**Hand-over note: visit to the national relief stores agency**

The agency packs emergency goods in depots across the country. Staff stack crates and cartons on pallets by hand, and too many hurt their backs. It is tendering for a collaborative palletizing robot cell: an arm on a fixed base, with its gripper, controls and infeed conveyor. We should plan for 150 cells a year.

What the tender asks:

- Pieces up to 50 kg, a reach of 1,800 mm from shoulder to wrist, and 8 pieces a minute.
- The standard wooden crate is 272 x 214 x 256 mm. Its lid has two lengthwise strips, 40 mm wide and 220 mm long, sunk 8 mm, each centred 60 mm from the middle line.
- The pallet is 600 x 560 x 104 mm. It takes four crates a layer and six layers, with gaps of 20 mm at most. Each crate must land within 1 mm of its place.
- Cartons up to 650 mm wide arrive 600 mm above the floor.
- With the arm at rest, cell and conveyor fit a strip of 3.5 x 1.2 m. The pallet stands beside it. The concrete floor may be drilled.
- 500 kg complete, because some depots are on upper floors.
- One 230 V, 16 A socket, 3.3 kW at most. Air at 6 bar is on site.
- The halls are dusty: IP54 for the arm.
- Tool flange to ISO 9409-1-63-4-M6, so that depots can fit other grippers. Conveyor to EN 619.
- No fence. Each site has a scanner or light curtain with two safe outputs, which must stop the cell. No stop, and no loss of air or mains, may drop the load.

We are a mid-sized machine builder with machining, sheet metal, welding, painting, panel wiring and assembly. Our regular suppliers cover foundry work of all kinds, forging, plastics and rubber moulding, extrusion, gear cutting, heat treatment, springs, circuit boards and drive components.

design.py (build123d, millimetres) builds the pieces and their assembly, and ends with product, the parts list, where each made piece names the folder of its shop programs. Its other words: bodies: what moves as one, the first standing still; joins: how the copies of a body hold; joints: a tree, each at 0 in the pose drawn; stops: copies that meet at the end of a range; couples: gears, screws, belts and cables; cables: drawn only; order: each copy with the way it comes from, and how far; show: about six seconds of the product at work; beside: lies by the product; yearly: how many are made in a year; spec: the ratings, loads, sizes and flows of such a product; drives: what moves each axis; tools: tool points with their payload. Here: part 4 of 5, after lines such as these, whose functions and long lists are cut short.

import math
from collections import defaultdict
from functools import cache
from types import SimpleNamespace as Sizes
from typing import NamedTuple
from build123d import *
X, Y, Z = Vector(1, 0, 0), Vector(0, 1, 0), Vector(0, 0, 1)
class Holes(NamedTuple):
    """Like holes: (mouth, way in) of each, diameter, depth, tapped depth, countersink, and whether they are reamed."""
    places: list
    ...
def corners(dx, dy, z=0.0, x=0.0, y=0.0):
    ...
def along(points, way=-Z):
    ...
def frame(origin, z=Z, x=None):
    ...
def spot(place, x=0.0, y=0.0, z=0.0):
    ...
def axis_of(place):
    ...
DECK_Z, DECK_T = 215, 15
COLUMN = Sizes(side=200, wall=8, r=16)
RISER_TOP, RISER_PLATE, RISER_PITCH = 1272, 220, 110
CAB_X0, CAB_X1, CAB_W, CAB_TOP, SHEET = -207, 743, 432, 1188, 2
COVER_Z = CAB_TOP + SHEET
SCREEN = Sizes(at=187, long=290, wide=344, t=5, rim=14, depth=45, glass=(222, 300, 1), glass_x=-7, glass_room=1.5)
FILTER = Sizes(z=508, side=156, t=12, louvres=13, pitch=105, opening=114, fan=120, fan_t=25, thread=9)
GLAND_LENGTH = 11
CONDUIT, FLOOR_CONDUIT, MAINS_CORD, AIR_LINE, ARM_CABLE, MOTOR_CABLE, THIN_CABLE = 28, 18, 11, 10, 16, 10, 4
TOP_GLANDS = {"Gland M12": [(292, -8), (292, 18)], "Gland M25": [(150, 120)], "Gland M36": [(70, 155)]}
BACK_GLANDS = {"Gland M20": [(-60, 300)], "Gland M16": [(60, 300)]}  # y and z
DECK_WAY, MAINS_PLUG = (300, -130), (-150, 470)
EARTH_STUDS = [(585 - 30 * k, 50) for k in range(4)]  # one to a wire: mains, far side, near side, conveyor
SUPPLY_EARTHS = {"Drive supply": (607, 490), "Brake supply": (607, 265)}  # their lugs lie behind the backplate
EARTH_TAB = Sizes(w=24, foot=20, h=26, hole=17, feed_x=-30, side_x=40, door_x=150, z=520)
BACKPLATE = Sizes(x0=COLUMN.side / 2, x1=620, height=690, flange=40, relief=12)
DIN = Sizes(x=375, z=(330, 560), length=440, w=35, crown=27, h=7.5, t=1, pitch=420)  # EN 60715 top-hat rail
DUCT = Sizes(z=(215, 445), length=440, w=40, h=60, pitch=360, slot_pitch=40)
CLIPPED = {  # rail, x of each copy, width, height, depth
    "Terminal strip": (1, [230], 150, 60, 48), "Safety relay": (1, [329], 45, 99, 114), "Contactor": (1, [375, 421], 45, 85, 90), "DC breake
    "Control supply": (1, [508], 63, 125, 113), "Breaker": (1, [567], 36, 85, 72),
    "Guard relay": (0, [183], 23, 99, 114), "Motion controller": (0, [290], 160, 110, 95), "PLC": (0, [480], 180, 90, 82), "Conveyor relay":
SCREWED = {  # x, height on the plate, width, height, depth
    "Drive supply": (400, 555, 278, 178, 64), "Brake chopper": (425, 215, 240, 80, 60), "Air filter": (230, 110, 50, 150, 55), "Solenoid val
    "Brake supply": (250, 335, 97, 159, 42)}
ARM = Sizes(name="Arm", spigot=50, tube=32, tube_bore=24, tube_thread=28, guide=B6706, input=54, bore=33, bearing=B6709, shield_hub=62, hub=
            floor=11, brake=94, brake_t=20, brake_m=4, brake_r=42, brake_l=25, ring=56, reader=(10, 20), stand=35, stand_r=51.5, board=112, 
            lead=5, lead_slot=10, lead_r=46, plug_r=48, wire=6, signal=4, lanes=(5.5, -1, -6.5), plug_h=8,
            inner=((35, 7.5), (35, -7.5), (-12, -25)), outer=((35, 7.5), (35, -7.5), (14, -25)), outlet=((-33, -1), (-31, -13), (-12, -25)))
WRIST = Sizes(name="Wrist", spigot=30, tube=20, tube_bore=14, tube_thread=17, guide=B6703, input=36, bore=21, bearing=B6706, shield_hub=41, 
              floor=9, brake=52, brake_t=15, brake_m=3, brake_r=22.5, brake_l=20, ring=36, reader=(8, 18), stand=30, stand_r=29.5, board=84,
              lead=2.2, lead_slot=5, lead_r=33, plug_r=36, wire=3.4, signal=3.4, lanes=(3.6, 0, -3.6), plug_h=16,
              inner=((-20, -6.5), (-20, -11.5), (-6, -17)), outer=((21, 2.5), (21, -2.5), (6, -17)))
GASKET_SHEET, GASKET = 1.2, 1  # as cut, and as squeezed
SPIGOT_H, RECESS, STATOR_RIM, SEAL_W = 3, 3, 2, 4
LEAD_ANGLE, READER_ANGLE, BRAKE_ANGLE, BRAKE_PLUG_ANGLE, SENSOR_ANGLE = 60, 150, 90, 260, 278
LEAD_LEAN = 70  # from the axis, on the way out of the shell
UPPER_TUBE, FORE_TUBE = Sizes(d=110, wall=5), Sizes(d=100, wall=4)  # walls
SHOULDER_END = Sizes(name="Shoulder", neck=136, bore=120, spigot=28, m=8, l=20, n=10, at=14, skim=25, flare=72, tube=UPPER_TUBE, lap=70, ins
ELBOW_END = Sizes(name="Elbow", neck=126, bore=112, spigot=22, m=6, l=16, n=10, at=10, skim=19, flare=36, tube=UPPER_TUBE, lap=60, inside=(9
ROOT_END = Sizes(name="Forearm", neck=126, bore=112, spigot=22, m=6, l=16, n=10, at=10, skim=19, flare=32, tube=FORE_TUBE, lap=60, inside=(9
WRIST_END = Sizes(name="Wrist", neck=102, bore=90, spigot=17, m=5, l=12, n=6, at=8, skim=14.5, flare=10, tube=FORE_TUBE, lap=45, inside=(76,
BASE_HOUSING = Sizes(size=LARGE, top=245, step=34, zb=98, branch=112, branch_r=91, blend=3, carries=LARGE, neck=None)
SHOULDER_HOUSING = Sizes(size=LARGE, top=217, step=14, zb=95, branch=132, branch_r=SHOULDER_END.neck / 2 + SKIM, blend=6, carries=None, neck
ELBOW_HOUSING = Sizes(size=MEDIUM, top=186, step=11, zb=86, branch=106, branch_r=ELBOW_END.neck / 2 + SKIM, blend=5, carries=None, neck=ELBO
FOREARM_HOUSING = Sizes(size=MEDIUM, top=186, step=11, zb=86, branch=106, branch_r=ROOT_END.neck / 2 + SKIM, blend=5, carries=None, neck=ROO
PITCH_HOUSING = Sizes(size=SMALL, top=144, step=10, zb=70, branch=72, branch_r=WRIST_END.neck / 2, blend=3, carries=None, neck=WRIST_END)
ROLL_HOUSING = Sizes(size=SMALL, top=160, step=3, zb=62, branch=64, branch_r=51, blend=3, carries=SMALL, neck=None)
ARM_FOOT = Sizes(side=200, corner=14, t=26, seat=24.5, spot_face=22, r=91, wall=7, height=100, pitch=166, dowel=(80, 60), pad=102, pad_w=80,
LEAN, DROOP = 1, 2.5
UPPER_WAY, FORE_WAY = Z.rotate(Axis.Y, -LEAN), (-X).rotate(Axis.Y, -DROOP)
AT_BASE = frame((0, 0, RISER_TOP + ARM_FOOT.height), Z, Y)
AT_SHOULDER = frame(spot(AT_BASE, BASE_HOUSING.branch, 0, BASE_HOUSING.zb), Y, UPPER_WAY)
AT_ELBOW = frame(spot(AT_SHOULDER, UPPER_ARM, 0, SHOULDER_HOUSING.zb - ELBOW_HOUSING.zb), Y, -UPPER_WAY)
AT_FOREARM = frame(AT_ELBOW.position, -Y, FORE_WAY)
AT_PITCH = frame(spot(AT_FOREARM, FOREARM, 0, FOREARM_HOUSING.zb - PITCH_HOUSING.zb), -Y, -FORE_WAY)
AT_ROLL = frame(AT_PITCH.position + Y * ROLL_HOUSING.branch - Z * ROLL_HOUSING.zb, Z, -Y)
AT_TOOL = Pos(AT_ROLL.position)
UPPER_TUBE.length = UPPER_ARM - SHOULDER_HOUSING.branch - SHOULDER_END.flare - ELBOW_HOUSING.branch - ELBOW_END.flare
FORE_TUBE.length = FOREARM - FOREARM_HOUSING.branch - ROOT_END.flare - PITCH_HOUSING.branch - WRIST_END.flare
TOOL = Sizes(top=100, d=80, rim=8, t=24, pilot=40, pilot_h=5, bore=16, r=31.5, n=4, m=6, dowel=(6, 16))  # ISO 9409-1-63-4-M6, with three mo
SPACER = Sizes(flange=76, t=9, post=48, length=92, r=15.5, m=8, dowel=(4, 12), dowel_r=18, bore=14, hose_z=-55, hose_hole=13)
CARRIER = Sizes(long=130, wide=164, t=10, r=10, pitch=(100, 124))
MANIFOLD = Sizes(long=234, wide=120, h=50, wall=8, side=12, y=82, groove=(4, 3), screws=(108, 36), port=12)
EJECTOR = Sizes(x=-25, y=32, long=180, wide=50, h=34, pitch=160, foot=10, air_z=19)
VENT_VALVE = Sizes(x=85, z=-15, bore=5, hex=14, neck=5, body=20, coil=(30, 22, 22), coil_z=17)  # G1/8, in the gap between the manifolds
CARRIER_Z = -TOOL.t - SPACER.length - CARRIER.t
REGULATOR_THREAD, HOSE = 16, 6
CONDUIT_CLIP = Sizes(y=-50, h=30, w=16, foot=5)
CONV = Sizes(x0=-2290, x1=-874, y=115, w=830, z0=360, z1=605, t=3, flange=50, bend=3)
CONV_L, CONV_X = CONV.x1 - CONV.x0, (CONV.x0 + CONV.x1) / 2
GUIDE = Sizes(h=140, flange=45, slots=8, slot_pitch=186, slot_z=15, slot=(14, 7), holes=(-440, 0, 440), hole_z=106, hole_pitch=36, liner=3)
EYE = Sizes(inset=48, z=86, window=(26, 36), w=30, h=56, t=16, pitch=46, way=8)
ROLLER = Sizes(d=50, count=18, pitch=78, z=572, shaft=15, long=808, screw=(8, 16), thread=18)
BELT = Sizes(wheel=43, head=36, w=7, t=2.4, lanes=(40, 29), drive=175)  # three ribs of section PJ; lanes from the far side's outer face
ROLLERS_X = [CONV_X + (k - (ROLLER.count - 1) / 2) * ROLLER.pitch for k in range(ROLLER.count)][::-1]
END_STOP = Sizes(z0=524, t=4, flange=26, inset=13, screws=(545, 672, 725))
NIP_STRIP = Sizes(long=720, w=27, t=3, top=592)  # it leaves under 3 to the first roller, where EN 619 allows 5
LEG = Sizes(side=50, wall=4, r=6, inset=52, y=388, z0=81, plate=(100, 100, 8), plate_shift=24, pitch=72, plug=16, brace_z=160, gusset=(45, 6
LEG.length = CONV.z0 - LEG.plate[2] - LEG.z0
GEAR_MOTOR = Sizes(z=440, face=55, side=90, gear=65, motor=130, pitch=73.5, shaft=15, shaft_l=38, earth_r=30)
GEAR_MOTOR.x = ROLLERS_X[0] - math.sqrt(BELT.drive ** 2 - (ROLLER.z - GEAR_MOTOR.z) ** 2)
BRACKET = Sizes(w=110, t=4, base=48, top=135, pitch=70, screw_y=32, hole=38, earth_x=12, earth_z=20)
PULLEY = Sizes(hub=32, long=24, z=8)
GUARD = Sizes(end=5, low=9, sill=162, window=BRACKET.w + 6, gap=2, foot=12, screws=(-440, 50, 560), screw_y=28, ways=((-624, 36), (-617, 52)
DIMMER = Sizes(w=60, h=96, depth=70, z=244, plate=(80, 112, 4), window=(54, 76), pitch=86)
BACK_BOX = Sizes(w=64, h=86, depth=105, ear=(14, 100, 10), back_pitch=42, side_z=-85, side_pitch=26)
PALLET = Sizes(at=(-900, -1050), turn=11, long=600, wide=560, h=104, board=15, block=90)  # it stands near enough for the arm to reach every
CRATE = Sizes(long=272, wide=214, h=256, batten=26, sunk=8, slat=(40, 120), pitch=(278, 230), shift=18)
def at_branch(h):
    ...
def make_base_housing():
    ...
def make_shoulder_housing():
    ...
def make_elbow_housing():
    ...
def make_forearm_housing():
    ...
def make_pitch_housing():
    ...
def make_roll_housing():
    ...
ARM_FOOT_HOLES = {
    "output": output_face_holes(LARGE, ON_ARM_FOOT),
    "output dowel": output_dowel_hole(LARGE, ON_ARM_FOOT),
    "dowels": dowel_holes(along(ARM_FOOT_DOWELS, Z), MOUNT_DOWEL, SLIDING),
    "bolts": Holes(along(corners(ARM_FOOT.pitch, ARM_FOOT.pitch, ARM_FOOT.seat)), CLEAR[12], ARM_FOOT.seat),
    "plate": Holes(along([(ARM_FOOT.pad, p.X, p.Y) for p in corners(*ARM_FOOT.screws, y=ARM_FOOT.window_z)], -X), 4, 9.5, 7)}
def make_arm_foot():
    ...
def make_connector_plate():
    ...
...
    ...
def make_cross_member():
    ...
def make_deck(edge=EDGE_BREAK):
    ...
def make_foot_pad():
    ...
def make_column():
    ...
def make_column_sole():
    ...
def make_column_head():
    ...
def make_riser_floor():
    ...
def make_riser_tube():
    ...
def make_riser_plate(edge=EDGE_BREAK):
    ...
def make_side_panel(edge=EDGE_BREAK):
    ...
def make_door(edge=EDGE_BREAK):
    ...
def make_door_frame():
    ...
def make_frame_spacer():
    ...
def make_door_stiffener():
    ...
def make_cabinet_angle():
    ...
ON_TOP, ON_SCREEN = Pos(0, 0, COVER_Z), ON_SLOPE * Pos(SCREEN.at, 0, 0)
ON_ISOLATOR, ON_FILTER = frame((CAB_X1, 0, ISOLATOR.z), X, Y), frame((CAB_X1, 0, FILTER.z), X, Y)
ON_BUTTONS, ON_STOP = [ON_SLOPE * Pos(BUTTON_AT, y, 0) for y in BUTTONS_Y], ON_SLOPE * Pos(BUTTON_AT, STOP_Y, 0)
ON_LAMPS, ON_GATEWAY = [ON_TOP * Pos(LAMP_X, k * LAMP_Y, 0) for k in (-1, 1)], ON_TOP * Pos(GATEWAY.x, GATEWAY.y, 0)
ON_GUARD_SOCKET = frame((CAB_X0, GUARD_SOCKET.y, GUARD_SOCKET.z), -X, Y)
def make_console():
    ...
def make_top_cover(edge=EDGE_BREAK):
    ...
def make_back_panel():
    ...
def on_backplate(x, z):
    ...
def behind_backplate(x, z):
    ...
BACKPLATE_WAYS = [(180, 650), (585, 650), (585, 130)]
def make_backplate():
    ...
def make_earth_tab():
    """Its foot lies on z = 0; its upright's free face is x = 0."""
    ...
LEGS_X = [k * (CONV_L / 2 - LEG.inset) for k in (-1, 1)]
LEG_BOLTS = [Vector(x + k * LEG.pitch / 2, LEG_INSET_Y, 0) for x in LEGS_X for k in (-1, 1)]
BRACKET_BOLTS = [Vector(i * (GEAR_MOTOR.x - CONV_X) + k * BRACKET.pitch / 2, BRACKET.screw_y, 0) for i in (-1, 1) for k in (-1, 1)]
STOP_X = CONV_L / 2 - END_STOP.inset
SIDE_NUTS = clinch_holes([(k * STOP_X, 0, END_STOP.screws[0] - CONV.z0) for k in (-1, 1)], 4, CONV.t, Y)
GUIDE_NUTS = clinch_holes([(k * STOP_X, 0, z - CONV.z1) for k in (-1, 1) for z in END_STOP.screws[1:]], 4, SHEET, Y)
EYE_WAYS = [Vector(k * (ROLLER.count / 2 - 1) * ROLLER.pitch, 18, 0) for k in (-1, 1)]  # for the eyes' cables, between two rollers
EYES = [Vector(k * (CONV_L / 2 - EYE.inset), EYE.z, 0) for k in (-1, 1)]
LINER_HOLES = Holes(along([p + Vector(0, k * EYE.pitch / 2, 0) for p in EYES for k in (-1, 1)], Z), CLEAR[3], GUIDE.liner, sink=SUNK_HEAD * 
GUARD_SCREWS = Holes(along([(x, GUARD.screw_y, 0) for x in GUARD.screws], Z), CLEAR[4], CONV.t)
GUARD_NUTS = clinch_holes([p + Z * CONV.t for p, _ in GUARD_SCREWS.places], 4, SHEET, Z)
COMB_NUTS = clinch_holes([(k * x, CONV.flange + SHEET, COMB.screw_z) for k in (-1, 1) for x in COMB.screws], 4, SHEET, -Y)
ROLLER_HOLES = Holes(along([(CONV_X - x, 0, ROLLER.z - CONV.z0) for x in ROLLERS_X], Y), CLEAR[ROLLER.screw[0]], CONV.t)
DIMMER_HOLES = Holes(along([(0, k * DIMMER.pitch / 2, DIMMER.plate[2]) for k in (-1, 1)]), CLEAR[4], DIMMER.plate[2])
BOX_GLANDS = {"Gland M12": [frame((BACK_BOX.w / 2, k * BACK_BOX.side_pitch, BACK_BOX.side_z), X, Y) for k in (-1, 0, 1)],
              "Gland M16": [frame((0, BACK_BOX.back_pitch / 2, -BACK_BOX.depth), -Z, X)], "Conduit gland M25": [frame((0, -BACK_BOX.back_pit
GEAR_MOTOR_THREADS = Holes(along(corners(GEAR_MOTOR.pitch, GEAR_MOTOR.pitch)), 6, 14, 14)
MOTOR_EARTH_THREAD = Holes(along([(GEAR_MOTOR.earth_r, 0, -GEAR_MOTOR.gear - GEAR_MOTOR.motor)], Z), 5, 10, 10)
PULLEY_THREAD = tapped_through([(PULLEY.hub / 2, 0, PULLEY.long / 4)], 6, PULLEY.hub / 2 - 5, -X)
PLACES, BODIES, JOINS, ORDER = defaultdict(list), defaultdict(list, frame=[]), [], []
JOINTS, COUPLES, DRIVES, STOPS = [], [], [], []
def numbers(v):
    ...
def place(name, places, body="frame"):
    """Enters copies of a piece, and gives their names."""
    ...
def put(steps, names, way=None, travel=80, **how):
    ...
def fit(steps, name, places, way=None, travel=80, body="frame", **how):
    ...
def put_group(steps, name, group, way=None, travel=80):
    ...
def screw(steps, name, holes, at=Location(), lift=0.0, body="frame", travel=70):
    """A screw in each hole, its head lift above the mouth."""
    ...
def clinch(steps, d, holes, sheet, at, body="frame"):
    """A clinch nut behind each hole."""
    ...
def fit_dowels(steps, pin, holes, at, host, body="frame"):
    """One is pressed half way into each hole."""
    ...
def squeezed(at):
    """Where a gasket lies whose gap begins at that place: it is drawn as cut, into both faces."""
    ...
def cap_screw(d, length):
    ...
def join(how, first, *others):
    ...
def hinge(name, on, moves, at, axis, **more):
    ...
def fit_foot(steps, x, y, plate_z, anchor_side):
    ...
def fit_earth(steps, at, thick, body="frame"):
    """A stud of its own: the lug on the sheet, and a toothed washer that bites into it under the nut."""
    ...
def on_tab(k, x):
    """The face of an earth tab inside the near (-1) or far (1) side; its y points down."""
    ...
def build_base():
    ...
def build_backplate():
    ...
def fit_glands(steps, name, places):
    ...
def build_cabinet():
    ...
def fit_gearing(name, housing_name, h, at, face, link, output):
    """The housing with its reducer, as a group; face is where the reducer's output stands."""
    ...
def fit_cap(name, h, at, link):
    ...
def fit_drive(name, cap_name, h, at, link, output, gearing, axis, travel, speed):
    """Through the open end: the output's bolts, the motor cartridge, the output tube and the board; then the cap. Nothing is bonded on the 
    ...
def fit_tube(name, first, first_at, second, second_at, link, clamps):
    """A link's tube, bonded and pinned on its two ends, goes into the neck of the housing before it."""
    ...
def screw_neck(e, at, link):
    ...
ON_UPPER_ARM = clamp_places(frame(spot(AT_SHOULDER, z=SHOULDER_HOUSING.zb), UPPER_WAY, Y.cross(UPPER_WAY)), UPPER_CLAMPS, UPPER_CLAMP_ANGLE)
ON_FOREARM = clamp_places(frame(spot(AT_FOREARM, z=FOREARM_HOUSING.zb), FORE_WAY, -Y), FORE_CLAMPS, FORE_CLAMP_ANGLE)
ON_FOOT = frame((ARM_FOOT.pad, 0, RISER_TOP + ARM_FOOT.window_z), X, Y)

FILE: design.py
def build_arm():
    sole = Pos(0, 0, RISER_TOP)
    fit(ORDER, "Arm foot", sole, Z)
    screw(ORDER, cap_screw(12, 45), ARM_FOOT_HOLES["bolts"], sole)
    steps, front = [], ON_FOOT * Pos(0, 0, ARM_FOOT.plate[2])
    fit(steps, "Connector plate", ON_FOOT)
    fit(steps, "Arm socket", front, X)
    fit(steps, "Socket nut", ON_FOOT * Rot(180, 0, 0), -X)
    put_group(ORDER, "connector", steps, X)
    screw(ORDER, cap_screw(4, 10), ARM_FOOT_HOLES["plate"], sole, ARM_FOOT.plate[2])

    gearing = fit_gearing("base", "Base housing", BASE_HOUSING, AT_BASE, AT_BASE, "shoulder link", "frame")
    put_group(ORDER, "base joint", gearing[0], Z)
    fit_drive("base", "Large cap", BASE_HOUSING, AT_BASE, "shoulder link", "frame", gearing, Z, [-210, 210], 80)
    gearing = fit_gearing("shoulder", "Shoulder housing", SHOULDER_HOUSING, AT_SHOULDER, AT_BASE * at_branch(BASE_HOUSING), "upper arm", "shoulder link")
    put_group(ORDER, "shoulder joint", gearing[0], Y)
    fit_drive("shoulder", "Large cap", SHOULDER_HOUSING, AT_SHOULDER, "upper arm", "shoulder link", gearing, Y, [LEAN - 180, LEAN + 180], 80)

    neck = AT_ELBOW * at_branch(ELBOW_HOUSING)
    fit_tube("Upper arm", SHOULDER_END, AT_SHOULDER * at_branch(SHOULDER_HOUSING), ELBOW_END, neck, "upper arm", ON_UPPER_ARM)
    gearing = fit_gearing("elbow", "Elbow housing", ELBOW_HOUSING, AT_ELBOW, AT_FOREARM * Rot(180, 0, 0), "upper arm", "forearm")
    put_group(ORDER, "elbow joint", gearing[0], UPPER_WAY)
    screw_neck(ELBOW_END, neck, "upper arm")
    fit(ORDER, "Forearm housing", AT_FOREARM, -Y, body="forearm")
    bent = 90 + DROOP - LEAN
    fit_drive("elbow", "Medium cap", ELBOW_HOUSING, AT_ELBOW, "upper arm", "forearm", gearing, Y, [bent - 160, bent + 160], 120)

    neck = AT_PITCH * at_branch(PITCH_HOUSING)
    fit_tube("Forearm", ROOT_END, AT_FOREARM * at_branch(FOREARM_HOUSING), WRIST_END, neck, "forearm", ON_FOREARM)
    fit_cap("Medium cap", FOREARM_HOUSING, AT_FOREARM, "forearm")
    pitch = fit_gearing("wrist pitch", "Pitch housing", PITCH_HOUSING, AT_PITCH, AT_ROLL * at_branch(ROLL_HOUSING), "forearm", "wrist")
    put_group(ORDER, "pitch joint", pitch[0], FORE_WAY)
    screw_neck(WRIST_END, neck, "forearm")
    roll = fit_gearing("tool roll", "Roll housing", ROLL_HOUSING, AT_ROLL, AT_ROLL, "wrist", "tool")
    put_group(ORDER, "roll joint", roll[0], Y)
    fit_drive("wrist pitch", "Pitch cap", PITCH_HOUSING, AT_PITCH, "forearm", "wrist", pitch, Y, [-180, 180], 112)
    fit(ORDER, "Tool flange", AT_TOOL, -Z, body="tool")
    fit_drive("tool roll", "Roll cap", ROLL_HOUSING, AT_ROLL, "wrist", "tool", roll, Z, [-210, 210], 180)


MANIFOLDS = [AT_TOOL * Rot(0, 0, turn) * Pos(0, MANIFOLD.y, CARRIER_Z) for turn in (180, 0)]
EJECTORS = [at * Pos(0, EJECTOR.y, GASKET) for at in MANIFOLDS]
VENT_VALVES = [at * frame(MANIFOLD_HOLES["vent"].places[0][0], -Y, X) for at in MANIFOLDS]


def build_gripper():
    spacer, carrier = AT_TOOL * Pos(0, 0, -TOOL.t), AT_TOOL * Pos(0, 0, CARRIER_Z)
    steps = []
    post = fit(steps, "Tool spacer", spacer, body="tool")
    fit_dowels(steps, TOOL.dowel, SPACER_HOLES["dowel"], spacer, post, "tool")
    fit_dowels(steps, SPACER.dowel, SPACER_HOLES["carrier dowels"], spacer, post, "tool")
    join("press", post, fit(steps, "Hose bush", spacer * frame((-SPACER.post / 2, 0, SPACER.hose_z), -X), -X, 30, "tool"))
    put_group(ORDER, "tool spacer", steps, -Z)
    screw(ORDER, cap_screw(6, 20), SPACER_HOLES["flange"], spacer, body="tool", travel=110)
    gripper = []
    fit(gripper, "Carrier plate", carrier, body="tool")
    for at, ejector, valve in zip(MANIFOLDS, EJECTORS, VENT_VALVES):
        steps = []
        name = fit(steps, "Manifold", at, body="tool")[0]
        fit(steps, "Vent valve", valve, axis_of(valve), 30, "tool")
        for k in (-1, 1):
            end = at * frame((k * MANIFOLD.long / 2, 0, -MANIFOLD.h / 2), X * k, Y)
            fit(steps, "End gasket", squeezed(end), axis_of(end), body="tool")
            fit(steps, "End plate", end * Pos(0, 0, GASKET), axis_of(end), body="tool")
            screw(steps, "Countersunk screw M5x20", END_PLATE_HOLES, end * Pos(0, 0, GASKET), body="tool")
        for p in CUP_POINTS:
            put(steps, place("Cup nipple", at * Pos(p), "tool") + place("Bellows cup", at * Pos(p), "tool"), -Z)
        fit(steps, "Ejector gasket", squeezed(ejector * Pos(0, 0, -GASKET)), Z, body="tool")
        pump = fit(steps, "Vacuum ejector", ejector, Z, body="tool")
        screw(steps, cap_screw(5, 20), MANIFOLD_HOLES["ejector"], at, GASKET + EJECTOR.foot, "tool")  # all that enters the manifold has thread sealant
        if at is MANIFOLDS[0]:  # the air line ends here; the port's collet holds the plug
            join("press", pump, fit(steps, "Port plug", ejector * frame((EJECTOR.pitch / 2 - 9, 0, EJECTOR.air_z), X), -X, 40, "tool"))
        put_group(gripper, name.lower(), steps, -Z)
    screw(gripper, cap_screw(6, 20), CARRIER_HOLES["manifolds"], carrier, body="tool")
    fit(gripper, "Conduit clip", carrier * Pos(0, CONDUIT_CLIP.y, CARRIER.t), Z, body="tool")
    screw(gripper, cap_screw(5, 12), CARRIER_HOLES["clip"], carrier, CONDUIT_CLIP.foot, "tool")
    put_group(ORDER, "gripper", gripper, -Z)
    screw(ORDER, cap_screw(8, 25), CARRIER_HOLES["spacer"], carrier, body="tool", travel=130)


def conveyor_side(k):
    return Pos(CONV_X, CONV.y + k * CONV.w / 2, CONV.z0) * Rot(0, 0, 90 + 90 * k)


ON_DIMMER = frame((CONV_X + LEGS_X[1] + 12, CONV.y - LEG.y + (LEG.side + DIMMER.plate[0]) / 2, DIMMER.z), X, Y)
ON_MOTOR = frame((GEAR_MOTOR.x, CONV.y + CONV.w / 2 - GEAR_MOTOR.face, GEAR_MOTOR.z), Y, -Z)
ON_BRACKET_EARTHS = [frame((GEAR_MOTOR.x + k * BRACKET.earth_x, ON_MOTOR.position.Y, CONV.z0 + CONV.t + BRACKET.earth_z), -Y, Z * -k) for k in (1, -1)]
ON_MOTOR_EARTH = frame(spot(ON_MOTOR, *MOTOR_EARTH_THREAD.places[0][0]), -Y, Z)
ON_LINER = Pos(0, GUIDE.flange + GUIDE.liner, CONV.z1 - CONV.z0) * Rot(90, 0, 0)  # on a side


def build_leg_frame(steps, x):
    trestle, legs = [], []
    brace = fit(trestle, "Leg brace", frame((x, CONV.y - LEG.y + LEG.side / 2, LEG.brace_z), Y, X))
    for k in (-1, 1):
        at, top = Pos(x, CONV.y + k * LEG.y, 0) * Rot(0, 0, 90 + 90 * k), CONV.z0 - LEG.plate[2]
        leg = fit(trestle, "Leg", at * Pos(0, 0, LEG.z0), Y * k)
        head = fit(trestle, "Leg plate", at * Pos(0, LEG.plate_shift, top), Z)
        gusset = fit(trestle, "Leg gusset", at * frame((-LEG.gusset[2] / 2, LEG.side / 2, top), X, Y), X)
        join("weld", leg, brace, head, gusset, fit(trestle, "Leg plug", at * Pos(0, 0, LEG.z0 - LEG.plug), -Z))
        join("weld", head, gusset)
        legs += leg
    if x > CONV_X:
        join("weld", legs[:1], fit(trestle, "Controller plate", ON_DIMMER, X))
        fit(trestle, "Speed controller", ON_DIMMER * Pos(0, 0, DIMMER.plate[2]), X, 100)
        box = []
        fit(box, "Back box", ON_DIMMER)
        for name, places in BOX_GLANDS.items():
            fit_glands(box, name, [ON_DIMMER * at for at in places])
        put_group(trestle, "back box", box, -X, 100)
        screw(trestle, cap_screw(4, 16), DIMMER_HOLES, ON_DIMMER, 6)
    for k in (-1, 1):
        fit_foot(trestle, x, CONV.y + k * LEG.y, LEG.z0 - LEG.plug, -k)
    put_group(steps, brace[0].lower(), trestle, -Z)


def build_conveyor_side(steps, k):
    side, at, top = [], conveyor_side(k), CONV.z1 - CONV.z0
    channel, guide = fit(side, "Conveyor side", at), fit(side, "Guide", at * Pos(0, 0, top), Z)
    for sheet, holes, up in ((channel, SIDE_NUTS, 0), (guide, GUIDE_NUTS, top)):  # at the end stop's end only
        clinch(side, 4, holes._replace(places=[(p, way) for p, way in holes.places if p.X * k < 0]), sheet, at * Pos(0, 0, up))
    join("weld", guide, channel, fit(side, "Guide liner", at * ON_LINER, Y * -k))  # stitch welds
    if k > 0:
        join("press", channel, fit(side, "Cable bush", [at * Pos(p + Z * (top - CONV.t)) * Rot(180, 0, 0) for p in EYE_WAYS], -Z, 20))
        for p in EYES:  # each slides in by the guide's open end
            fit(side, "Photo eye", at * ON_LINER * Pos(p + Z * GUIDE.liner), X * math.copysign(1, -p.X))
        screw(side, "Countersunk screw M3x10", LINER_HOLES, at * ON_LINER)
    put_group(steps, channel[0].lower(), side, Y * k if k < 0 else None)


def bolt_legs(steps, k):
    screw(steps, cap_screw(8, 25), Holes(along(LEG_BOLTS, Z), 8, 0), conveyor_side(k), LEG.plate[2])
    for p in LEG_BOLTS:
        nut = conveyor_side(k) * Pos(p + Z * (CONV.t + SHEET))
        fit(steps, "Nut M8", nut, path=[[0, 0, 20], [0, -320 * k, 0], [math.copysign(160, CONV_X - nut.position.X), 0, 0], [0, 0, -400]])


def build_conveyor():
    steps, drive, guard, far = [], [], [], conveyor_side(1)
    build_conveyor_side(steps, 1)
    seat = Pos(ON_MOTOR.position.X, ON_MOTOR.position.Y, CONV.z0 + CONV.t)
    fit(drive, "Motor bracket", seat)
    for stud in ON_BRACKET_EARTHS:
        fit_earth(drive, stud, BRACKET.t)
    motor, shaft = place("Gear motor", ON_MOTOR), place("Gear motor shaft", ON_MOTOR, "conveyor drive")
    put(drive, motor + shaft, -Y)
    screw(drive, cap_screw(6, 16), GEAR_MOTOR_THREADS, ON_MOTOR, BRACKET.t)
    for z, name in enumerate(("Toothed washer M5", "Earth lug", cap_screw(5, 10))):  # the motor's own earth screw
        fit(drive, name, ON_MOTOR_EARTH * Pos(0, 0, z), -Y, 30)
    hub = ON_MOTOR * Pos(0, 0, PULLEY.z)
    wheel = fit(drive, "Drive pulley", hub, Y, body="conveyor drive")
    screw(drive, "Set screw M6x10", PULLEY_THREAD, hub, GEAR_MOTOR.shaft / 2 - 1 + 10 - PULLEY.hub / 2, "conveyor drive", 20)
    put_group(steps, "conveyor drive", drive, -Y, 120)
    bolts, above = Holes(along(BRACKET_BOLTS[:2], Z), 6, 0), CONV.t + BRACKET.t
    for z, way in ((-1, -Z), (above, Z)):  # they bite through the paint, and take the earth on to the frame
        fit(steps, "Toothed washer M6", [far * Pos(p + Z * z) for p, _ in bolts.places], way, 15)
    screw(steps, cap_screw(6, 16), bolts, far, 1)
    fit(steps, "Nut M6", [far * Pos(p + Z * (above + 1)) for p, _ in bolts.places], Z, 15)
    for k in (1, -1):
        fit(steps, "Apron", Pos(CONV_X + k * CONV_L / 2, CONV.y, CONV.z0 + CONV.t) * Rot(0, 0, 90 - 90 * k), X * k, 130)
    for x in LEGS_X:
        build_leg_frame(steps, CONV_X + x)
    bolt_legs(steps, 1)
    hinge("conveyor", "frame", "conveyor drive", ON_MOTOR.position, Y)
    DRIVES.append({"joint": "conveyor", "by": motor + shaft, "rated": 9, "peak": 14, "speed": 560, "brake": False})
    joint, centre = "conveyor", ON_MOTOR.position
    for k, x in enumerate(ROLLERS_X):  # a belt goes from each roller to the next
        at, name = frame((x, CONV.y, ROLLER.z), Y, X), f"roller {k + 1}"
        tube = place("Roller", at, name)
        put(steps, place("Roller shaft", at) + tube, -Y)
        screw(steps, "Button screw M8x16", ROLLER_HOLES._replace(places=[ROLLER_HOLES.places[k]]), far)
        y = CONV.y + CONV.w / 2 - BELT.lanes[(k + 1) % 2]
        ends = [Vector(p.X, y, p.Z) for p in (centre, at.position)]
        belt = fit(steps, "Roller belt" if k else "Drive belt", frame((ends[0] + ends[1]) / 2, Y, ends[1] - ends[0]), in_place="wound")  # it is endless, and is stretched over the heads
        hinge(name, "frame", name, at.position, Y)
        COUPLES.append({"follows": name, "drive": joint, "between": wheel + tube, "belt": belt[0]})
        joint, centre, wheel = name, at.position, tube
    sheet = fit(guard, "Belt guard", far)
    clinch(guard, 4, GUARD_NUTS, sheet, far)
    clinch(guard, 4, COMB_NUTS, sheet, far)
    join("press", sheet, fit(guard, "Cable bush", [far * frame((x, CONV.flange + SHEET, z), Y) for x, z in GUARD.ways], -Y, 20))
    put_group(steps, "belt guard", guard, -Y, CONV.w)
    screw(steps, cap_screw(4, 8), GUARD_SCREWS, far)
    for k in (-1, 1):
        fit(steps, "Guard comb", far * frame((0, CONV.flange + (3 + k) * SHEET / 2, 0), Y * -k, X * k), -Y, CONV.w)
    screw(steps, cap_screw(4, 8), COMB_NUTS, far, SHEET)
    build_conveyor_side(steps, -1)
    screw(steps, "Button screw M8x16", ROLLER_HOLES, conveyor_side(-1))
    bolt_legs(steps, -1)
    stop, strip = [], Pos(CONV.x1 + END_STOP.t - NIP_STRIP.w / 2, CONV.y, NIP_STRIP.top - NIP_STRIP.t)
    join("weld", fit(stop, "End stop", Pos(CONV.x1, CONV.y, 0)), fit(stop, "Nip strip", strip, -X))
    put_group(steps, "end stop", stop, X)
    for k in (-1, 1):
        screw(steps, cap_screw(4, 10), Holes([(Vector(CONV_X + STOP_X, CONV.y + k * CONV.w / 2, z), Y * -k) for z in END_STOP.screws], 4, 0), lift=END_STOP.t)
    put_group(ORDER, "conveyor", steps, -X, 200)


def lay_load():
    fit(ORDER, "Mains plug", frame((*MAINS_PLUG, 28), X, Y), Z)
    at = Pos(*PALLET.at, 0) * Rot(0, 0, PALLET.turn)
    below = fit(ORDER, "Pallet", at, Z) * 4
    for layer in range(2):
        crates = fit(ORDER, "Crate", [at * Pos(p) for p in corners(*CRATE.pitch, PALLET.h + layer * CRATE.h, CRATE.shift)], Z, 300)
        JOINS.extend([a, b, "rests"] for a, b in zip(crates, below))
        below = crates


for build in (build_base, build_backplate, build_cabinet, build_arm, build_gripper, build_conveyor, lay_load):
    build()


# Cables
CABLES = []
RED, NIGHT, GREY, BROWN, BLUE, EARTH = "#b3201c plastic", "black rubber", "grey plastic", "#6b4226 plastic", "#2456a6 plastic", "#8fb52a plastic"
HARNESS = (RED, NIGHT, GREY)  # 48 V, 0 V, and the signal cable: CAN pair, its ground and the two safe lines


def on(body, points, at=Location()):
    return [(body, spot(at, *p)) for p in points]


def lay(d, finish, way):
    """A cable along straight runs, with a bend at each corner."""
    points, through = [p for _, p in way], []
    runs = [b - a for a, b in zip(points, points[1:])]
    room = [run.length / (2 if 0 < k < len(runs) - 1 else 1) - 0.25 for k, run in enumerate(runs)]
    for k, ((body, p), before, after) in enumerate(zip(way[1:], runs, runs[1:])):
        reach = min(max(3.1 * d * math.tan(math.radians(before.get_angle(after) / 2)), 1.5 * d), room[k], room[k + 1])
        through += [(body, p - before.normalized() * reach, before), (body, p + after.normalized() * reach, after)]
    hang(d, finish, [(*way[0], runs[0]), *through, (*way[-1], runs[-1])])


def hang(d, finish, way):
    """A cable through points, each with its direction."""
    CABLES.append({"d": d, "finish": finish, "through": [[body, numbers(Vector(p)), numbers(Vector(ahead).normalized())] for body, p, ahead in way]})


def off_board(s, x, y, d):
    """Where a lead leaves its terminal, and the height at which it runs: a lug lies flat, from a wrist's plug the lead rises."""
    e, board = s.end, s.board_z + s.end.board_t
    top = board + e.plug_h + 3.1 * d * (e is WRIST)
    return [(x, y, board)] * (e is WRIST) + [(x, y, top)], top


def through_tube(h, at, link, output, lane, plugs=None):
    """From the board over the rim of the output tube, and down it."""
    e = h.size.end
    start, top = off_board(h.size, *(plugs or e.inner)[lane], e.wire)
    return on(link, [*start, (0, e.lanes[lane], top)], at) + on(output, [(0, e.lanes[lane], -SPIGOT_H - 4)], at)


def to_branch(h, at, link, lane):
    """From the board down beside the motor, to the middle of the branch."""
    s, e = h.size, h.size.end
    start, top = off_board(s, *e.outer[lane], e.wire)
    return on(link, [*start, (s.annulus, e.lanes[lane], top), (s.annulus, e.lanes[lane], h.zb)], at)


def round_rim(s, at, link, angle, start, plug, d, finish):
    """A lead that leaves a part by the points of start (radius, height), rises beside the motor and comes over the board's rim to its terminal."""
    end, top = off_board(s, plug, 0, d)
    lay(d, finish, on(link, [*((r, 0, z) for r, z in start), (s.annulus, 0, top), *end[::-1]], at * Rot(0, 0, angle)))


def sideways(s, r, z):
    return [(r, z), (s.annulus, z)]


def from_winding(s, d):
    """A sleeved lead leaves along the axis, and bends outward in its slot."""
    lean = math.radians(LEAD_LEAN)
    knee = s.lead_z + 3.3 * d * math.tan(lean / 2)
    return [(s.root_r, s.lead_z), (s.root_r, knee), (s.annulus, knee + (s.annulus - s.root_r) / math.tan(lean))]


def wire_arm():
    base, shoulder, elbow = (BASE_HOUSING, AT_BASE, "shoulder link"), (SHOULDER_HOUSING, AT_SHOULDER, "upper arm"), (ELBOW_HOUSING, AT_ELBOW, "upper arm")
    pitch, roll = (PITCH_HOUSING, AT_PITCH, "forearm"), (ROLL_HOUSING, AT_ROLL, "wrist")
    for lane, finish in enumerate(HARNESS):
        thick, thin = (e.signal if finish is GREY else e.wire for e in (ARM, WRIST))
        aside, level = ARM.lanes[lane], ON_FOOT.position.Z
        socket = on("frame", [(-aside, 0, level + aside / 2), (ARM_FOOT.pad - 10, 0.6 * aside, level + (-3 if lane == 1 else 3))])
        lay(thick, finish, through_tube(*base, "frame", lane)[:-1] + socket)
        lay(thick, finish, to_branch(*base, lane) + through_tube(*shoulder, "shoulder link", lane)[::-1])
        lay(thick, finish, to_branch(*shoulder, lane) + to_branch(*elbow, lane)[::-1])
        corner = on("forearm", [(0, aside, FOREARM_HOUSING.zb)], AT_FOREARM)
        lay(thin, finish, through_tube(*elbow, "forearm", lane, ARM.outlet) + corner + to_branch(*pitch, lane)[::-1])
        lay(thin, finish, through_tube(*pitch, "wrist", lane)[:-1] + to_branch(*roll, lane)[::-1])
    for h, at, link in (base, shoulder, elbow, pitch, roll):
        s, e = h.size, h.size.end
        for angle, finish in zip(LEAD_ANGLES, (BROWN, NIGHT, GREY)):  # the motor's phases
            round_rim(s, at, link, angle, from_winding(s, e.lead), e.lead_r, e.lead, finish)
        round_rim(s, at, link, SENSOR_ANGLE, from_winding(s, 1.5), e.plug_r, 1.5, GREY)  # the winding's thermistor
        round_rim(s, at, link, BRAKE_PLUG_ANGLE, sideways(s, e.brake / 2, s.back_z + e.brake_t - 1.5), e.plug_r, 2, RED)  # the brake's pair
        round_rim(s, at, link, READER_ANGLE, sideways(s, e.ring / 2 + 0.5 + e.reader[0], s.board_z - 11), e.plug_r, 2.5, GREY)  # the encoder reader's six cores


def hang_conduit():
    gland, carrier = Vector(*TOP_GLANDS["Gland M36"][0], COVER_Z), spot(AT_TOOL, z=CARRIER_Z)
    upper, fore = ([spot(at, conduit_offset(tube.d)) for at in places] for places, tube in ((ON_UPPER_ARM, UPPER_TUBE), (ON_FOREARM, FORE_TUBE)))
    clip = carrier + Vector(0, CONDUIT_CLIP.y, CARRIER.t + CONDUIT_CLIP.h)
    hang(CONDUIT, NIGHT, [  # it hangs in a wide loop behind the shoulder, which gives the base its whole range
        ("frame", gland - Z * GLAND_LENGTH, Z), ("frame", gland + Z * 30, Z), ("shoulder link", (35, 245, 1322), (-0.4, 0.9, 0.2)), ("shoulder link", (-40, 415, 1340), (-0.3, 0.9, 0.25)),
        ("shoulder link", (-35, 530, 1445), (0.3, 0, 1)), ("upper arm", (10, 440, 1555), (0.3, -0.9, 0.2)), ("upper arm", (62, 280, 1590), (0.25, -0.9, 0.35)),
        ("upper arm", upper[0], UPPER_WAY), ("upper arm", upper[1], UPPER_WAY), ("upper arm", (100, 165, 2460), (0, -0.3, 1)),
        ("forearm", (5, 55, 2565), (-0.8, -0.6, 0)), ("forearm", fore[0], FORE_WAY), ("forearm", fore[1], FORE_WAY), ("forearm", (-920, -5, 2492), (-1, 0.15, 0)),
        ("wrist", (-1105, 35, 2390), (0, 0.2, -1)), ("tool", clip - X * 90, (1, 0.05, -0.1)), ("tool", clip + X * CONDUIT_CLIP.w / 2, X)])
    top = spot(AT_ROLL, z=ROLL_HOUSING.top)
    hang(HOSE, NIGHT, [  # a loop behind the forearm gives the wrist its whole range
        ("forearm", fore[1] + FORE_WAY * -45, (0.6, 1, 0.35)), ("forearm", (-600, 75, 2490), (1, 0.6, -0.1)), ("forearm", (-490, 190, 2500), (0, 1, 0.35)),
        ("wrist", (-610, 255, 2532), (-1, -0.3, 0.1)), ("wrist", top + Vector(80, 8, 20), (-1, -0.3, 0)), ("wrist", top + Vector(32, 0, 20), -X)])
    near, far = (spot(at, z=EJECTOR.air_z) for at in EJECTORS)
    port, loop, hole = X * (EJECTOR.pitch / 2 - 9), X * (EJECTOR.long / 2 + 10), spot(AT_TOOL, z=SPACER.hose_z - TOOL.t)
    lay(HOSE, BLUE, on("wrist", [top - Z * 11]) + on("tool", [hole, hole - X * 60, far - loop - Y * 75, far - loop, far - port]))
    lay(HOSE, BLUE, on("tool", [far + port, far + loop, near + loop, near + port]))
    for ejector in (near, far):  # the vacuum switches
        side = math.copysign(EJECTOR.wide / 2 - 8, ejector.Y - clip.Y)
        lay(4, NIGHT, on("tool", [clip, clip + X * 40, Vector(clip.X + 40, ejector.Y - side - math.copysign(28, side), ejector.Z + 4), ejector + Vector(40, -side, 4)]))
    low, lane = carrier.Z + CARRIER.t + 6, carrier.Y - SPACER.post / 2 - 5
    for valve in VENT_VALVES:  # each coil's pair rises between the manifolds, and runs over the carrier to the conduit
        coil = spot(valve, 0, VENT_VALVE.coil[1] / 2, VENT_VALVE.coil_z + VENT_VALVE.coil[2] / 2)
        past_post = [(carrier.X - 35, lane, low), (carrier.X + 62, lane, low)] * (coil.X < carrier.X)
        mouth = clip + Vector(0, math.copysign(2, carrier.X - coil.X), -6)
        lay(3, NIGHT, on("tool", [coil, (coil.X, coil.Y, low), *past_post, mouth + X * (62 if past_post else 85), mouth]))


def terminal(name, side, x, y):
    """Where a wire enters the top (1) or bottom (-1) of a device on a rail."""
    rail, _, _, h, _ = CLIPPED[name]
    return Vector(x, y, DECK_Z + DIN.z[rail] + side * h / 2)


def slot(k):
    return DIN.x + k * DUCT.slot_pitch


def through_duct(d, finish, first, second, y):
    """Between two terminals that face the upper duct; each is (device, side, slot)."""
    a, b = (terminal(name, side, slot(k), y) for name, side, k in (first, second))
    lay(d, finish, on("frame", [a, Vector(a.X, y, DECK_Z + DUCT.z[1]), Vector(b.X, y, DECK_Z + DUCT.z[1]), b]))


def from_above(d, finish, start, ahead, level, end):
    """From a device in the shell, along the loom at that level, down into a terminal."""
    clear = start + ahead * 8 * d
    lay(d, finish, on("frame", [start, *[clear] * (abs(ahead.Z) < 0.9), Vector(clear.X, clear.Y, level), Vector(end.X, end.Y, level), end]))

def wire_cabinet():
    def way(k):
        return BACKPLATE_WAYS[k][0], DECK_Z + BACKPLATE_WAYS[k][1]

    def behind(name, side, y, z=0.0):
        x, height, w, _, _ = SCREWED[name]
        return Vector(x + side * w / 2, y, DECK_Z + height + z)

    [(mains_y, low)], [(air_y, _)] = BACK_GLANDS.values()
    isolator, (earth, *side_earths, conveyor_earth) = spot(ON_ISOLATOR, z=-60), (spot(on_backplate(*stud), 0, 18, 3) for stud in EARTH_STUDS)
    split = Vector(isolator.X - 30, -60, 560)  # where the cord's sheath ends
    hang(MAINS_CORD, NIGHT, [("frame", *s) for s in (((*MAINS_PLUG, 28), -X), ((-420, 450, 6), (-1, -0.2, 0)), ((-640, 150, 6), -Y), ((-600, -110, 120), (0.1, -0.2, 1)), ((-504, -120, DECK_Z + 6), X),
                                             ((-400, -93, DECK_Z + 6), (1, 0.3, 0)), ((CAB_X0 - 35, mains_y, low), X), ((CAB_X0 + 20, mains_y, low), X), ((-130, -130, low), (0.6, -1, 0)),
                                             ((-40, -170, low), X), ((split.X - 90, -170, low), X), ((split.X, -110, 420), (0, 0.4, 1)), (split, Z))])
    lay(3.5, EARTH, on("frame", [split, split + Z * 25, (earth.X + 20, -40, split.Z + 25), (earth.X + 20, -40, earth.Z + 70), earth + Z * 40, earth]))
    for k, door, stud in zip((1, -1), ("far door", "near door"), side_earths):  # the shell's sides are earthed from the backplate, and each door from its side
        feed, side, leaf = (spot(on_tab(k, x), 0, 18, 3) for x in (EARTH_TAB.feed_x, EARTH_TAB.side_x, EARTH_TAB.door_x))
        hang(3.5, EARTH, [("frame", side, -Z), ("frame", side + Vector(10, 0, -80), (0.4, 0, -1)), (door, leaf + Vector(-10, 0, -80), (0.4, 0, 1)), (door, leaf, Z)])
        level, round_edge = stud.Z + 35 - 5 * k, BACKPLATE.x1 + 25
        lay(3.5, EARTH, on("frame", [stud, (stud.X, stud.Y - 6, level), (round_edge, stud.Y - 6, level), (round_edge, feed.Y - 6 * k, level), (feed.X, feed.Y - 6 * k, level), feed]))
    for k, finish in ((-1, BROWN), (1, BLUE)):  # 230 V
        y, breaker = -24 + 6 * k, CLIPPED["Breaker"][1][0] + 9 * k
        lay(3.5, finish, on("frame", [split, (split.X, split.Y + 5 * k, isolator.Z - 50), (split.X, 8 * k, isolator.Z - 12), isolator + Vector(0, 8 * k, -12)]))
        lay(3.5, finish, on("frame", [isolator + Vector(0, 8 * k, 12), (split.X, 8 * k, isolator.Z + 12), (split.X, y, 850), (breaker, y, 850), terminal("Breaker", 1, breaker, y)]))
        through_duct(3.5, finish, ("Breaker", -1, 5), ("Control supply", -1, 3), y - 20)
        x, z = way(1)
        lay(3.5, finish, on("frame", [terminal("Breaker", -1, breaker, y), (breaker, y, 700), (x + 20 + 4 * k, y, 700), (x + 20 + 4 * k, y, z - 45), (x + 4 * k, y, z), (x + 4 * k, 32 + 6 * k, z),
                                      (x + 4 * k, 32 + 6 * k, z - 60), behind("Drive supply", 1, 32 + 6 * k, 35)]))
        first, second = behind("Drive supply", 1, 32 + 6 * k, 31), behind("Brake supply", 1, 32 + 6 * k, 20)  # looped on from the same terminals
        lay(3.5, finish, on("frame", [first, first + X * 28, (first.X + 28, second.Y, second.Z), second]))
    for name, stud in SUPPLY_EARTHS.items():
        lug, end = spot(behind_backplate(*stud), 0, 18, 3), behind(name, 1, 14, 10)
        lay(3.5, EARTH, on("frame", [lug, lug + Z * 20, (lug.X, end.Y, end.Z), end]))
    x, z = way(0)
    for k, finish, end in ((1, RED, terminal("DC breaker", 1, slot(2), -42)), (-1, NIGHT, terminal("Terminal strip", 1, 232, -26))):  # 48 V
        lay(ARM.wire, finish, on("frame", [behind("Drive supply", -1, 40, 30 + 8 * k), (x, 40, z - 65 + 8 * k), (x, 40, z + 7 * k), (x, end.Y, z + 7 * k), (end.X, end.Y, z + 7 * k), end]))
        end = terminal("Terminal strip", 1, slot(-4) + 6 * k, -14)
        lay(4.5, finish, on("frame", [end, (end.X, end.Y, z), (x + 8 * k, end.Y, z), (x + 8 * k, 16, z), (x + 8 * k, 16, DECK_Z + SCREWED["Brake chopper"][1] + 8 * k), behind("Brake chopper", -1, 16, 8 * k)]))
        start, end = behind("Brake supply", -1, 28 + 3 * k, 6 * k), terminal("Terminal strip", 1, x + 6.5, -27 - 5 * k)
        lay(2.5, finish, on("frame", [start, (end.X, start.Y, start.Z), (end.X, start.Y, z + 7.5 * k), (end.X, end.Y, z + 7.5 * k), end]))
    through_duct(ARM.wire, RED, ("DC breaker", -1, 2), ("Contactor", -1, 1), -50)
    for d, finish, y in ((ARM.wire, RED, -50), (2.5, GREY, -30), (2.5, RED, -38)):  # the two contactors lie in series, and so do their two pairs of mirror contacts
        first, second = (terminal("Contactor", 1, slot(k), y) for k in (0, 1))
        lay(d, finish, on("frame", [first, first + Z * 25, second + Z * 25, second]))
    through_duct(ARM.wire, RED, ("Contactor", -1, 0), ("Terminal strip", -1, -2), -26)
    for k in (0, 1):  # each contactor's coil and mirror contact, on its own channel of the safety relay
        through_duct(5, GREY, ("Safety relay", -1, -1), ("Contactor", -1, k), -36 - 6 * k)
    remote = terminal("Contactor", 1, slot(1), -14)  # their auxiliary contacts start the drive supply
    lay(3, GREY, on("frame", [remote, (remote.X, remote.Y, z - 9), (x - 6, remote.Y, z - 9), (x - 6, 52, z - 9), (x - 6, 52, z - 100), behind("Drive supply", -1, 52, -5)]))
    through_duct(2.5, RED, ("Terminal strip", -1, -3), ("Contactor", -1, 1), -24)  # from the 3 A fuse to the mirror contacts that feed the release button
    through_duct(5, GREY, ("Terminal strip", -1, -3), ("Safety relay", -1, -1), -20)  # the safe lines: from that fuse to the safety relay, and back to the arm's terminals
    for y, finish in ((-16, RED), (-20, NIGHT)):  # 24 V
        through_duct(2.5, finish, ("Control supply", -1, 3), ("Terminal strip", -1, -2), y)
        through_duct(2.5, finish, ("Terminal strip", -1, -5), ("Motion controller", 1, -4), y)
        through_duct(2.5, finish, ("Terminal strip", -1, -4), ("PLC", 1, 2), y - 16)
        through_duct(2.5, finish, ("Terminal strip", -1, -4), ("Safety relay", -1, -1), y - 12)
        through_duct(2.5, finish, ("Terminal strip", -1, -4), ("Guard relay", 1, -5), y - 8)
    through_duct(3.5, BROWN, ("Breaker", -1, 5), ("Safety relay", -1, -1), -47)  # 230 V for the conveyor
    through_duct(3.5, BROWN, ("Safety relay", -1, -1), ("Terminal strip", -1, -5), -24)
    through_duct(3.5, BLUE, ("Breaker", -1, 5), ("Terminal strip", -1, -5), -30)
    through_duct(5, GREY, ("Safety relay", -1, -1), ("PLC", 1, 3), -56)
    through_duct(4, GREY, ("Safety relay", -1, -1), ("Motion controller", 1, -3), -52)  # an instant contact starts the braking ramp
    through_duct(5, GREY, ("Guard relay", 1, -5), ("Safety relay", -1, -1), -57)  # in series with the stop button's two channels
    through_duct(4, GREY, ("Guard relay", 1, -5), ("PLC", 1, 2), -44)
    through_duct(4, GREY, ("PLC", 1, 4), ("Conveyor relay", 1, 5), -22)
    socket, guard = spot(ON_GUARD_SOCKET, z=-GLAND_LENGTH), terminal("Guard relay", -1, slot(-5), -72)
    lay(6, GREY, on("frame", [socket, (guard.X, socket.Y, socket.Z), (guard.X, guard.Y, socket.Z + 40), guard]))
    through_duct(5, GREY, ("Motion controller", 1, -1), ("PLC", 1, 4), -54)
    through_duct(5, GREY, ("Motion controller", 1, -2), ("Terminal strip", -1, -4), -16)
    through_duct(8, GREY, ("PLC", 1, 1), ("Terminal strip", -1, -3), -38)

    strip = [terminal("Terminal strip", 1, 250 + 9 * (k // 2), -16 - 14 * (k % 2)) for k in range(12)]
    panel = [(spot(at, z=-38), -axis_of(at)) for at in ON_BUTTONS] + [(spot(at, z=-22), -Z) for at in ON_LAMPS] + [(spot(ON_GATEWAY), -Z), (spot(ON_SCREEN, -60, z=-SCREEN.depth), -axis_of(ON_SCREEN))]
    for k, (start, ahead) in enumerate(panel):
        from_above(4.5, GREY, start, ahead, 925 + 5 * k, strip[k + 4])
    from_above(4.5, GREY, spot(ON_STOP, z=-38), -axis_of(ON_STOP), 850, terminal("Safety relay", 1, slot(-1), -50))
    release = ON_BUTTONS[0]  # its feed, and its two contacts' way on to the safe lines
    from_above(2.5, RED, spot(release, 0, -5, -38), -axis_of(release), 870, terminal("Contactor", 1, slot(0) - 10, -38))
    from_above(4, GREY, spot(release, 0, 5, -38), -axis_of(release), 860, terminal("Safety relay", 1, slot(-1) - 16, -62))
    gland = Vector(*TOP_GLANDS["Gland M25"][0], COVER_Z)
    socket = spot(ON_FOOT, z=ARM_FOOT.plate[2] + 10)
    hang(ARM_CABLE, NIGHT, [("frame", *s) for s in ((strip[0], Z), ((strip[0].X, strip[0].Y, 900), Z), ((gland.X + 50, gland.Y - 65, 1020), (-0.7, 1, 1)), (gland - Z * 60, Z), (gland + Z * 27, Z),
                                                    (gland + Vector(38, -18, 88), (0.75, -0.55, 0.45)), (socket + Vector(88, 38, -10), (-0.3, -0.95, 0.25)), (socket + X * 16, -X), (socket, -X))])
    gland = Vector(*TOP_GLANDS["Gland M36"][0], COVER_Z - GLAND_LENGTH)
    for k, p in enumerate(TOP_GLANDS["Gland M12"]):  # the vacuum switches' leads lie on the top, and enter the conduit by its slit
        out, lying = Vector(*p, COVER_Z), COVER_Z + 2.2
        from_above(THIN_CABLE, NIGHT, out - Z * GLAND_LENGTH, -Z, 1040 + 5 * k, strip[2 + k])
        hang(THIN_CABLE, NIGHT, [("frame", *s) for s in ((out - Z * GLAND_LENGTH, Z), (out + Z * 23, Z), (out + Vector(-15, 0, 38), -X), ((out.X - 75, out.Y, lying), -X), ((COLUMN.side / 2 + 6 + 5 * k, 85, lying), Y),
                                                         ((COLUMN.side / 2 + 2 + 5 * k, 123, lying + 12), (-0.4, 0.8, 0.7)), ((gland.X + 3, gland.Y + 4 * k, COVER_Z + 48), (-0.7, 0.4, 0.6)))])
    from_above(THIN_CABLE, NIGHT, gland + X * 8, -Z, 1055, terminal("Terminal strip", 1, 164, -30))  # the vent valves' two pairs
    conveyor_in, air_in, valve_out, fan_out = (terminal("PLC", -1, x, -48) for x in (slot(1), slot(3), slot(4), slot(4) + 20))
    fan = spot(ON_FILTER, -FILTER.fan / 2, 0, -SHEET - FILTER.fan_t / 2)
    lay(4, GREY, on("frame", [fan, fan - Y * 30, (fan_out.X, -90, 460), fan_out - Z * 25, fan_out]))
    x, z = way(2)
    lay(4, GREY, on("frame", [behind("Solenoid valve", 1, 25, 12), (x, 25, z - 8), (x, valve_out.Y, z - 8), (valve_out.X, valve_out.Y, z + 40), valve_out]))
    lay(4, GREY, on("frame", [behind("Air filter", 1, 45, 45), (x, 45, z + 25), (x + 8, 45, z), (x + 8, air_in.Y, z), (air_in.X, air_in.Y, z + 48), air_in]))  # its pressure switch
    hang(AIR_LINE, NIGHT, [("frame", *s) for s in (((-420, 480, 5), (-1, -0.1, 0)), ((-670, 250, 5), -Y), ((-620, 30, 120), (0.1, -0.2, 1)), ((-510, 10, DECK_Z + 5), X), ((-400, 20, DECK_Z + 5), (1, 0.3, 0)),
                                             ((CAB_X0 - 35, air_y, low), X), ((CAB_X0 + 20, air_y, low), X), ((-130, 130, low), (0.6, 1, 0)), ((-40, 170, low), X), ((130, 100, low), (0.5, -1, 0)),
                                             (behind("Air filter", -1, 35, low - DECK_Z - SCREWED["Air filter"][1]), X))])
    lay(8, BLUE, on("frame", [behind("Air filter", 1, 20), behind("Solenoid valve", -1, 20)]))
    valve = behind("Solenoid valve", 0, SHEET + SCREWED["Solenoid valve"][4])
    lay(8, BLUE, on("frame", [valve, (valve.X, gland.Y, valve.Z), (gland.X - 5, gland.Y, valve.Z + 300), gland - X * 5]))

    # to the conveyor, in a conduit that runs under the base
    foot, (earth_way, *eye_ways), [motor_way], [inlet] = Vector(*DECK_WAY, DECK_Z - DECK_T + GLAND_LENGTH), *([spot(ON_DIMMER * at) for at in places] for places in BOX_GLANDS.values())
    hang(FLOOR_CONDUIT, NIGHT, [("frame", *s) for s in ((foot, -Z), (foot - Z * 90, -Z), ((foot.X - 120, -160, 10), -X), ((-560, -240, 10), -X), ((-835, -215, 80), (-0.65, 0.1, 0.75)), ((-862, -190, 230), Z),
                                                        ((-965, -160, 338), -X), (inlet + Vector(-55, 30, 118), (-1, -0.2, 0)), (inlet + Vector(-110, 10, 58), (0, -0.3, -1)), (inlet - X * 50, X), (inlet + X * GLAND_LENGTH, X))])
    lay(8, NIGHT, on("frame", [foot, (foot.X, foot.Y, 600), (slot(-5), -100, 640), (slot(-5), -100, 850), (slot(-4), -38, 850), terminal("Terminal strip", 1, slot(-4), -38)]))
    lay(5, GREY, on("frame", [foot + X * 6.5, foot + Vector(6.5, 0, 100), conveyor_in - Z * 50, conveyor_in]))
    run = terminal("Conveyor relay", -1, slot(5) + 5, -45)
    lay(3.5, GREY, on("frame", [run, run - Z * 30, (run.X, -110, run.Z - 60), foot + Vector(0, -6, 130), foot - Y * 6]))
    level = conveyor_earth.Z + 30
    lay(3.5, EARTH, on("frame", [conveyor_earth, conveyor_earth + Z * 30, (conveyor_earth.X - 40, -60, level), (foot.X + 60, foot.Y, level), (foot.X - 6, foot.Y, level), foot - X * 6]))
    terminals = X * (BACK_BOX.depth + DIMMER.plate[2] - DIMMER.depth)  # from the box's back to the speed controller's
    lay(8, NIGHT, on("frame", [inlet, inlet + terminals]))
    lay(3.5, GREY, on("frame", [inlet - Y * 6, inlet - Y * 6 + terminals]))  # the run input's pair
    motor = spot(ON_MOTOR, z=-GEAR_MOTOR.gear - GEAR_MOTOR.motor)
    lay(MOTOR_CABLE, NIGHT, on("frame", [motor_way + terminals, motor_way - X * 62, motor_way + Vector(-62, 160, 0), motor - Y * 80, motor]))
    (lug, link), case = (spot(at, 0, 18, 3) for at in ON_BRACKET_EARTHS), spot(ON_MOTOR_EARTH, 0, 18, 4)
    lay(THIN_CABLE, EARTH, on("frame", [link, link - X * 35, (link.X - 35, case.Y, case.Z), case]))
    lay(THIN_CABLE, EARTH, on("frame", [inlet, earth_way - Y * 25, earth_way + Y * 110, (earth_way.X, earth_way.Y + 150, lug.Z), (lug.X + 40, lug.Y - 200, lug.Z), lug + X * 40, lug]))
    at, top, y = conveyor_side(1), CONV.z1 - CONV.z0, GUIDE.flange - EYE.t / 2
    for eye, hole, (across, low), way_in in zip(EYES, EYE_WAYS, GUARD.ways, eye_ways):
        run = [(eye.X, y, top + eye.Y - EYE.h / 2), (eye.X, y, top + 42), (hole.X, hole.Y, top + 22), (hole.X, hole.Y, low), *[(across, hole.Y, low)] * (hole.X > 0)]
        lay(THIN_CABLE, NIGHT, on("frame", [*run, (across, 400, low), (CONV_X - way_in.X, 520, low)], at) + on("frame", [way_in + Y * 70, way_in - Y * 25, inlet + X * GLAND_LENGTH]))


for build in (wire_arm, hang_conduit, wire_cabinet):
    build()


def copies(name, piece):
    return [at * piece for at in PLACES[name]]


if __name__ == "__main__":
    assembly = Compound(children=[
        *copies("Deck", make_deck()),  # Deck
        *copies("Cross member", make_cross_member()),  # Cross member
        *copies("Near base rail", make_near_base_rail()),  # Near base rail
        *copies("Far base rail", make_far_base_rail()),  # Far base rail
        *copies("Base end", make_base_end()),  # Base end
        *copies("Foot pad", make_foot_pad()),  # Foot pad
        *copies("Column", make_column()),  # Column
        *copies("Column sole", make_column_sole()),  # Column sole
        *copies("Column head", make_column_head()),  # Column head
        *copies("Riser tube", make_riser_tube()),  # Riser tube
        *copies("Riser floor", make_riser_floor()),  # Riser floor
        *copies("Riser plate", make_riser_plate()),  # Riser plate
        *copies("Console", make_console()),  # Console
        *copies("Top cover", make_top_cover()),  # Top cover
        *copies("Back panel", make_back_panel()),  # Back panel
        *copies("Side panel", make_side_panel()),  # Side panel
        *copies("Door frame", make_door_frame()),  # Door frame
        *copies("Frame spacer", make_frame_spacer()),  # Frame spacer
        *copies("Door", make_door()),  # Door
        *copies("Earth tab", make_earth_tab()),  # Earth tab
        *copies("Door stiffener", make_door_stiffener()),  # Door stiffener
        *copies("Cabinet angle", make_cabinet_angle()),  # Cabinet angle
        *copies("Backplate", make_backplate()),  # Backplate
        *copies("Arm foot", make_arm_foot()),  # Arm foot
        *copies("Base housing", make_base_housing()),  # Base housing
        *copies("Shoulder housing", make_shoulder_housing()),  # Shoulder housing
        *copies("Elbow housing", make_elbow_housing()),  # Elbow housing
        *copies("Forearm housing", make_forearm_housing()),  # Forearm housing
        *copies("Pitch housing", make_pitch_housing()),  # Pitch housing
        *copies("Roll housing", make_roll_housing()),  # Roll housing
        *copies("Connector plate", make_connector_plate()),  # Connector plate
        *copies("Large cap", make_large_cap()),  # Large cap
        *copies("Medium cap", make_medium_cap()),  # Medium cap
        *copies("Pitch cap", make_pitch_cap()),  # Pitch cap
        *copies("Roll cap", make_roll_cap()),  # Roll cap
        *copies("Large gasket", make_large_gasket()),  # Large gasket
        *copies("Large motor shell", make_large_motor_shell()),  # Large motor shell
        *copies("Large motor shield", make_large_motor_shield()),  # Large motor shield
        *copies("Large rotor shaft", make_large_rotor_shaft()),  # Large rotor shaft
        *copies("Large output tube", make_large_output_tube()),  # Large output tube
        *copies("Medium gasket", make_medium_gasket()),  # Medium gasket
        *copies("Medium motor shell", make_medium_motor_shell()),  # Medium motor shell
        *copies("Medium motor shield", make_medium_motor_shield()),  # Medium motor shield
        *copies("Medium rotor shaft", make_medium_rotor_shaft()),  # Medium rotor shaft
        *copies("Medium output tube", make_medium_output_tube()),  # Medium output tube
        *copies("Small gasket", make_small_gasket()),  # Small gasket
        *copies("Small motor shell", make_small_motor_shell()),  # Small motor shell
        *copies("Small motor shield", make_small_motor_shield()),  # Small motor shield
        *copies("Small rotor shaft", make_small_rotor_shaft()),  # Small rotor shaft
        *copies("Small output tube", make_small_output_tube()),  # Small output tube
        *copies("Heat ring", make_heat_ring()),  # Heat ring
        *copies("Arm drive board", make_arm_drive_board()),  # Arm drive board
        *copies("Wrist drive board", make_wrist_drive_board()),  # Wrist drive board
        *copies("Shoulder tube end", make_shoulder_tube_end()),  # Shoulder tube end
        *copies("Elbow tube end", make_elbow_tube_end()),  # Elbow tube end
        *copies("Forearm tube end", make_forearm_tube_end()),  # Forearm tube end
        *copies("Wrist tube end", make_wrist_tube_end()),  # Wrist tube end
        *copies("Upper arm tube", make_upper_arm_tube()),  # Upper arm tube
        *copies("Forearm tube", make_forearm_tube()),  # Forearm tube
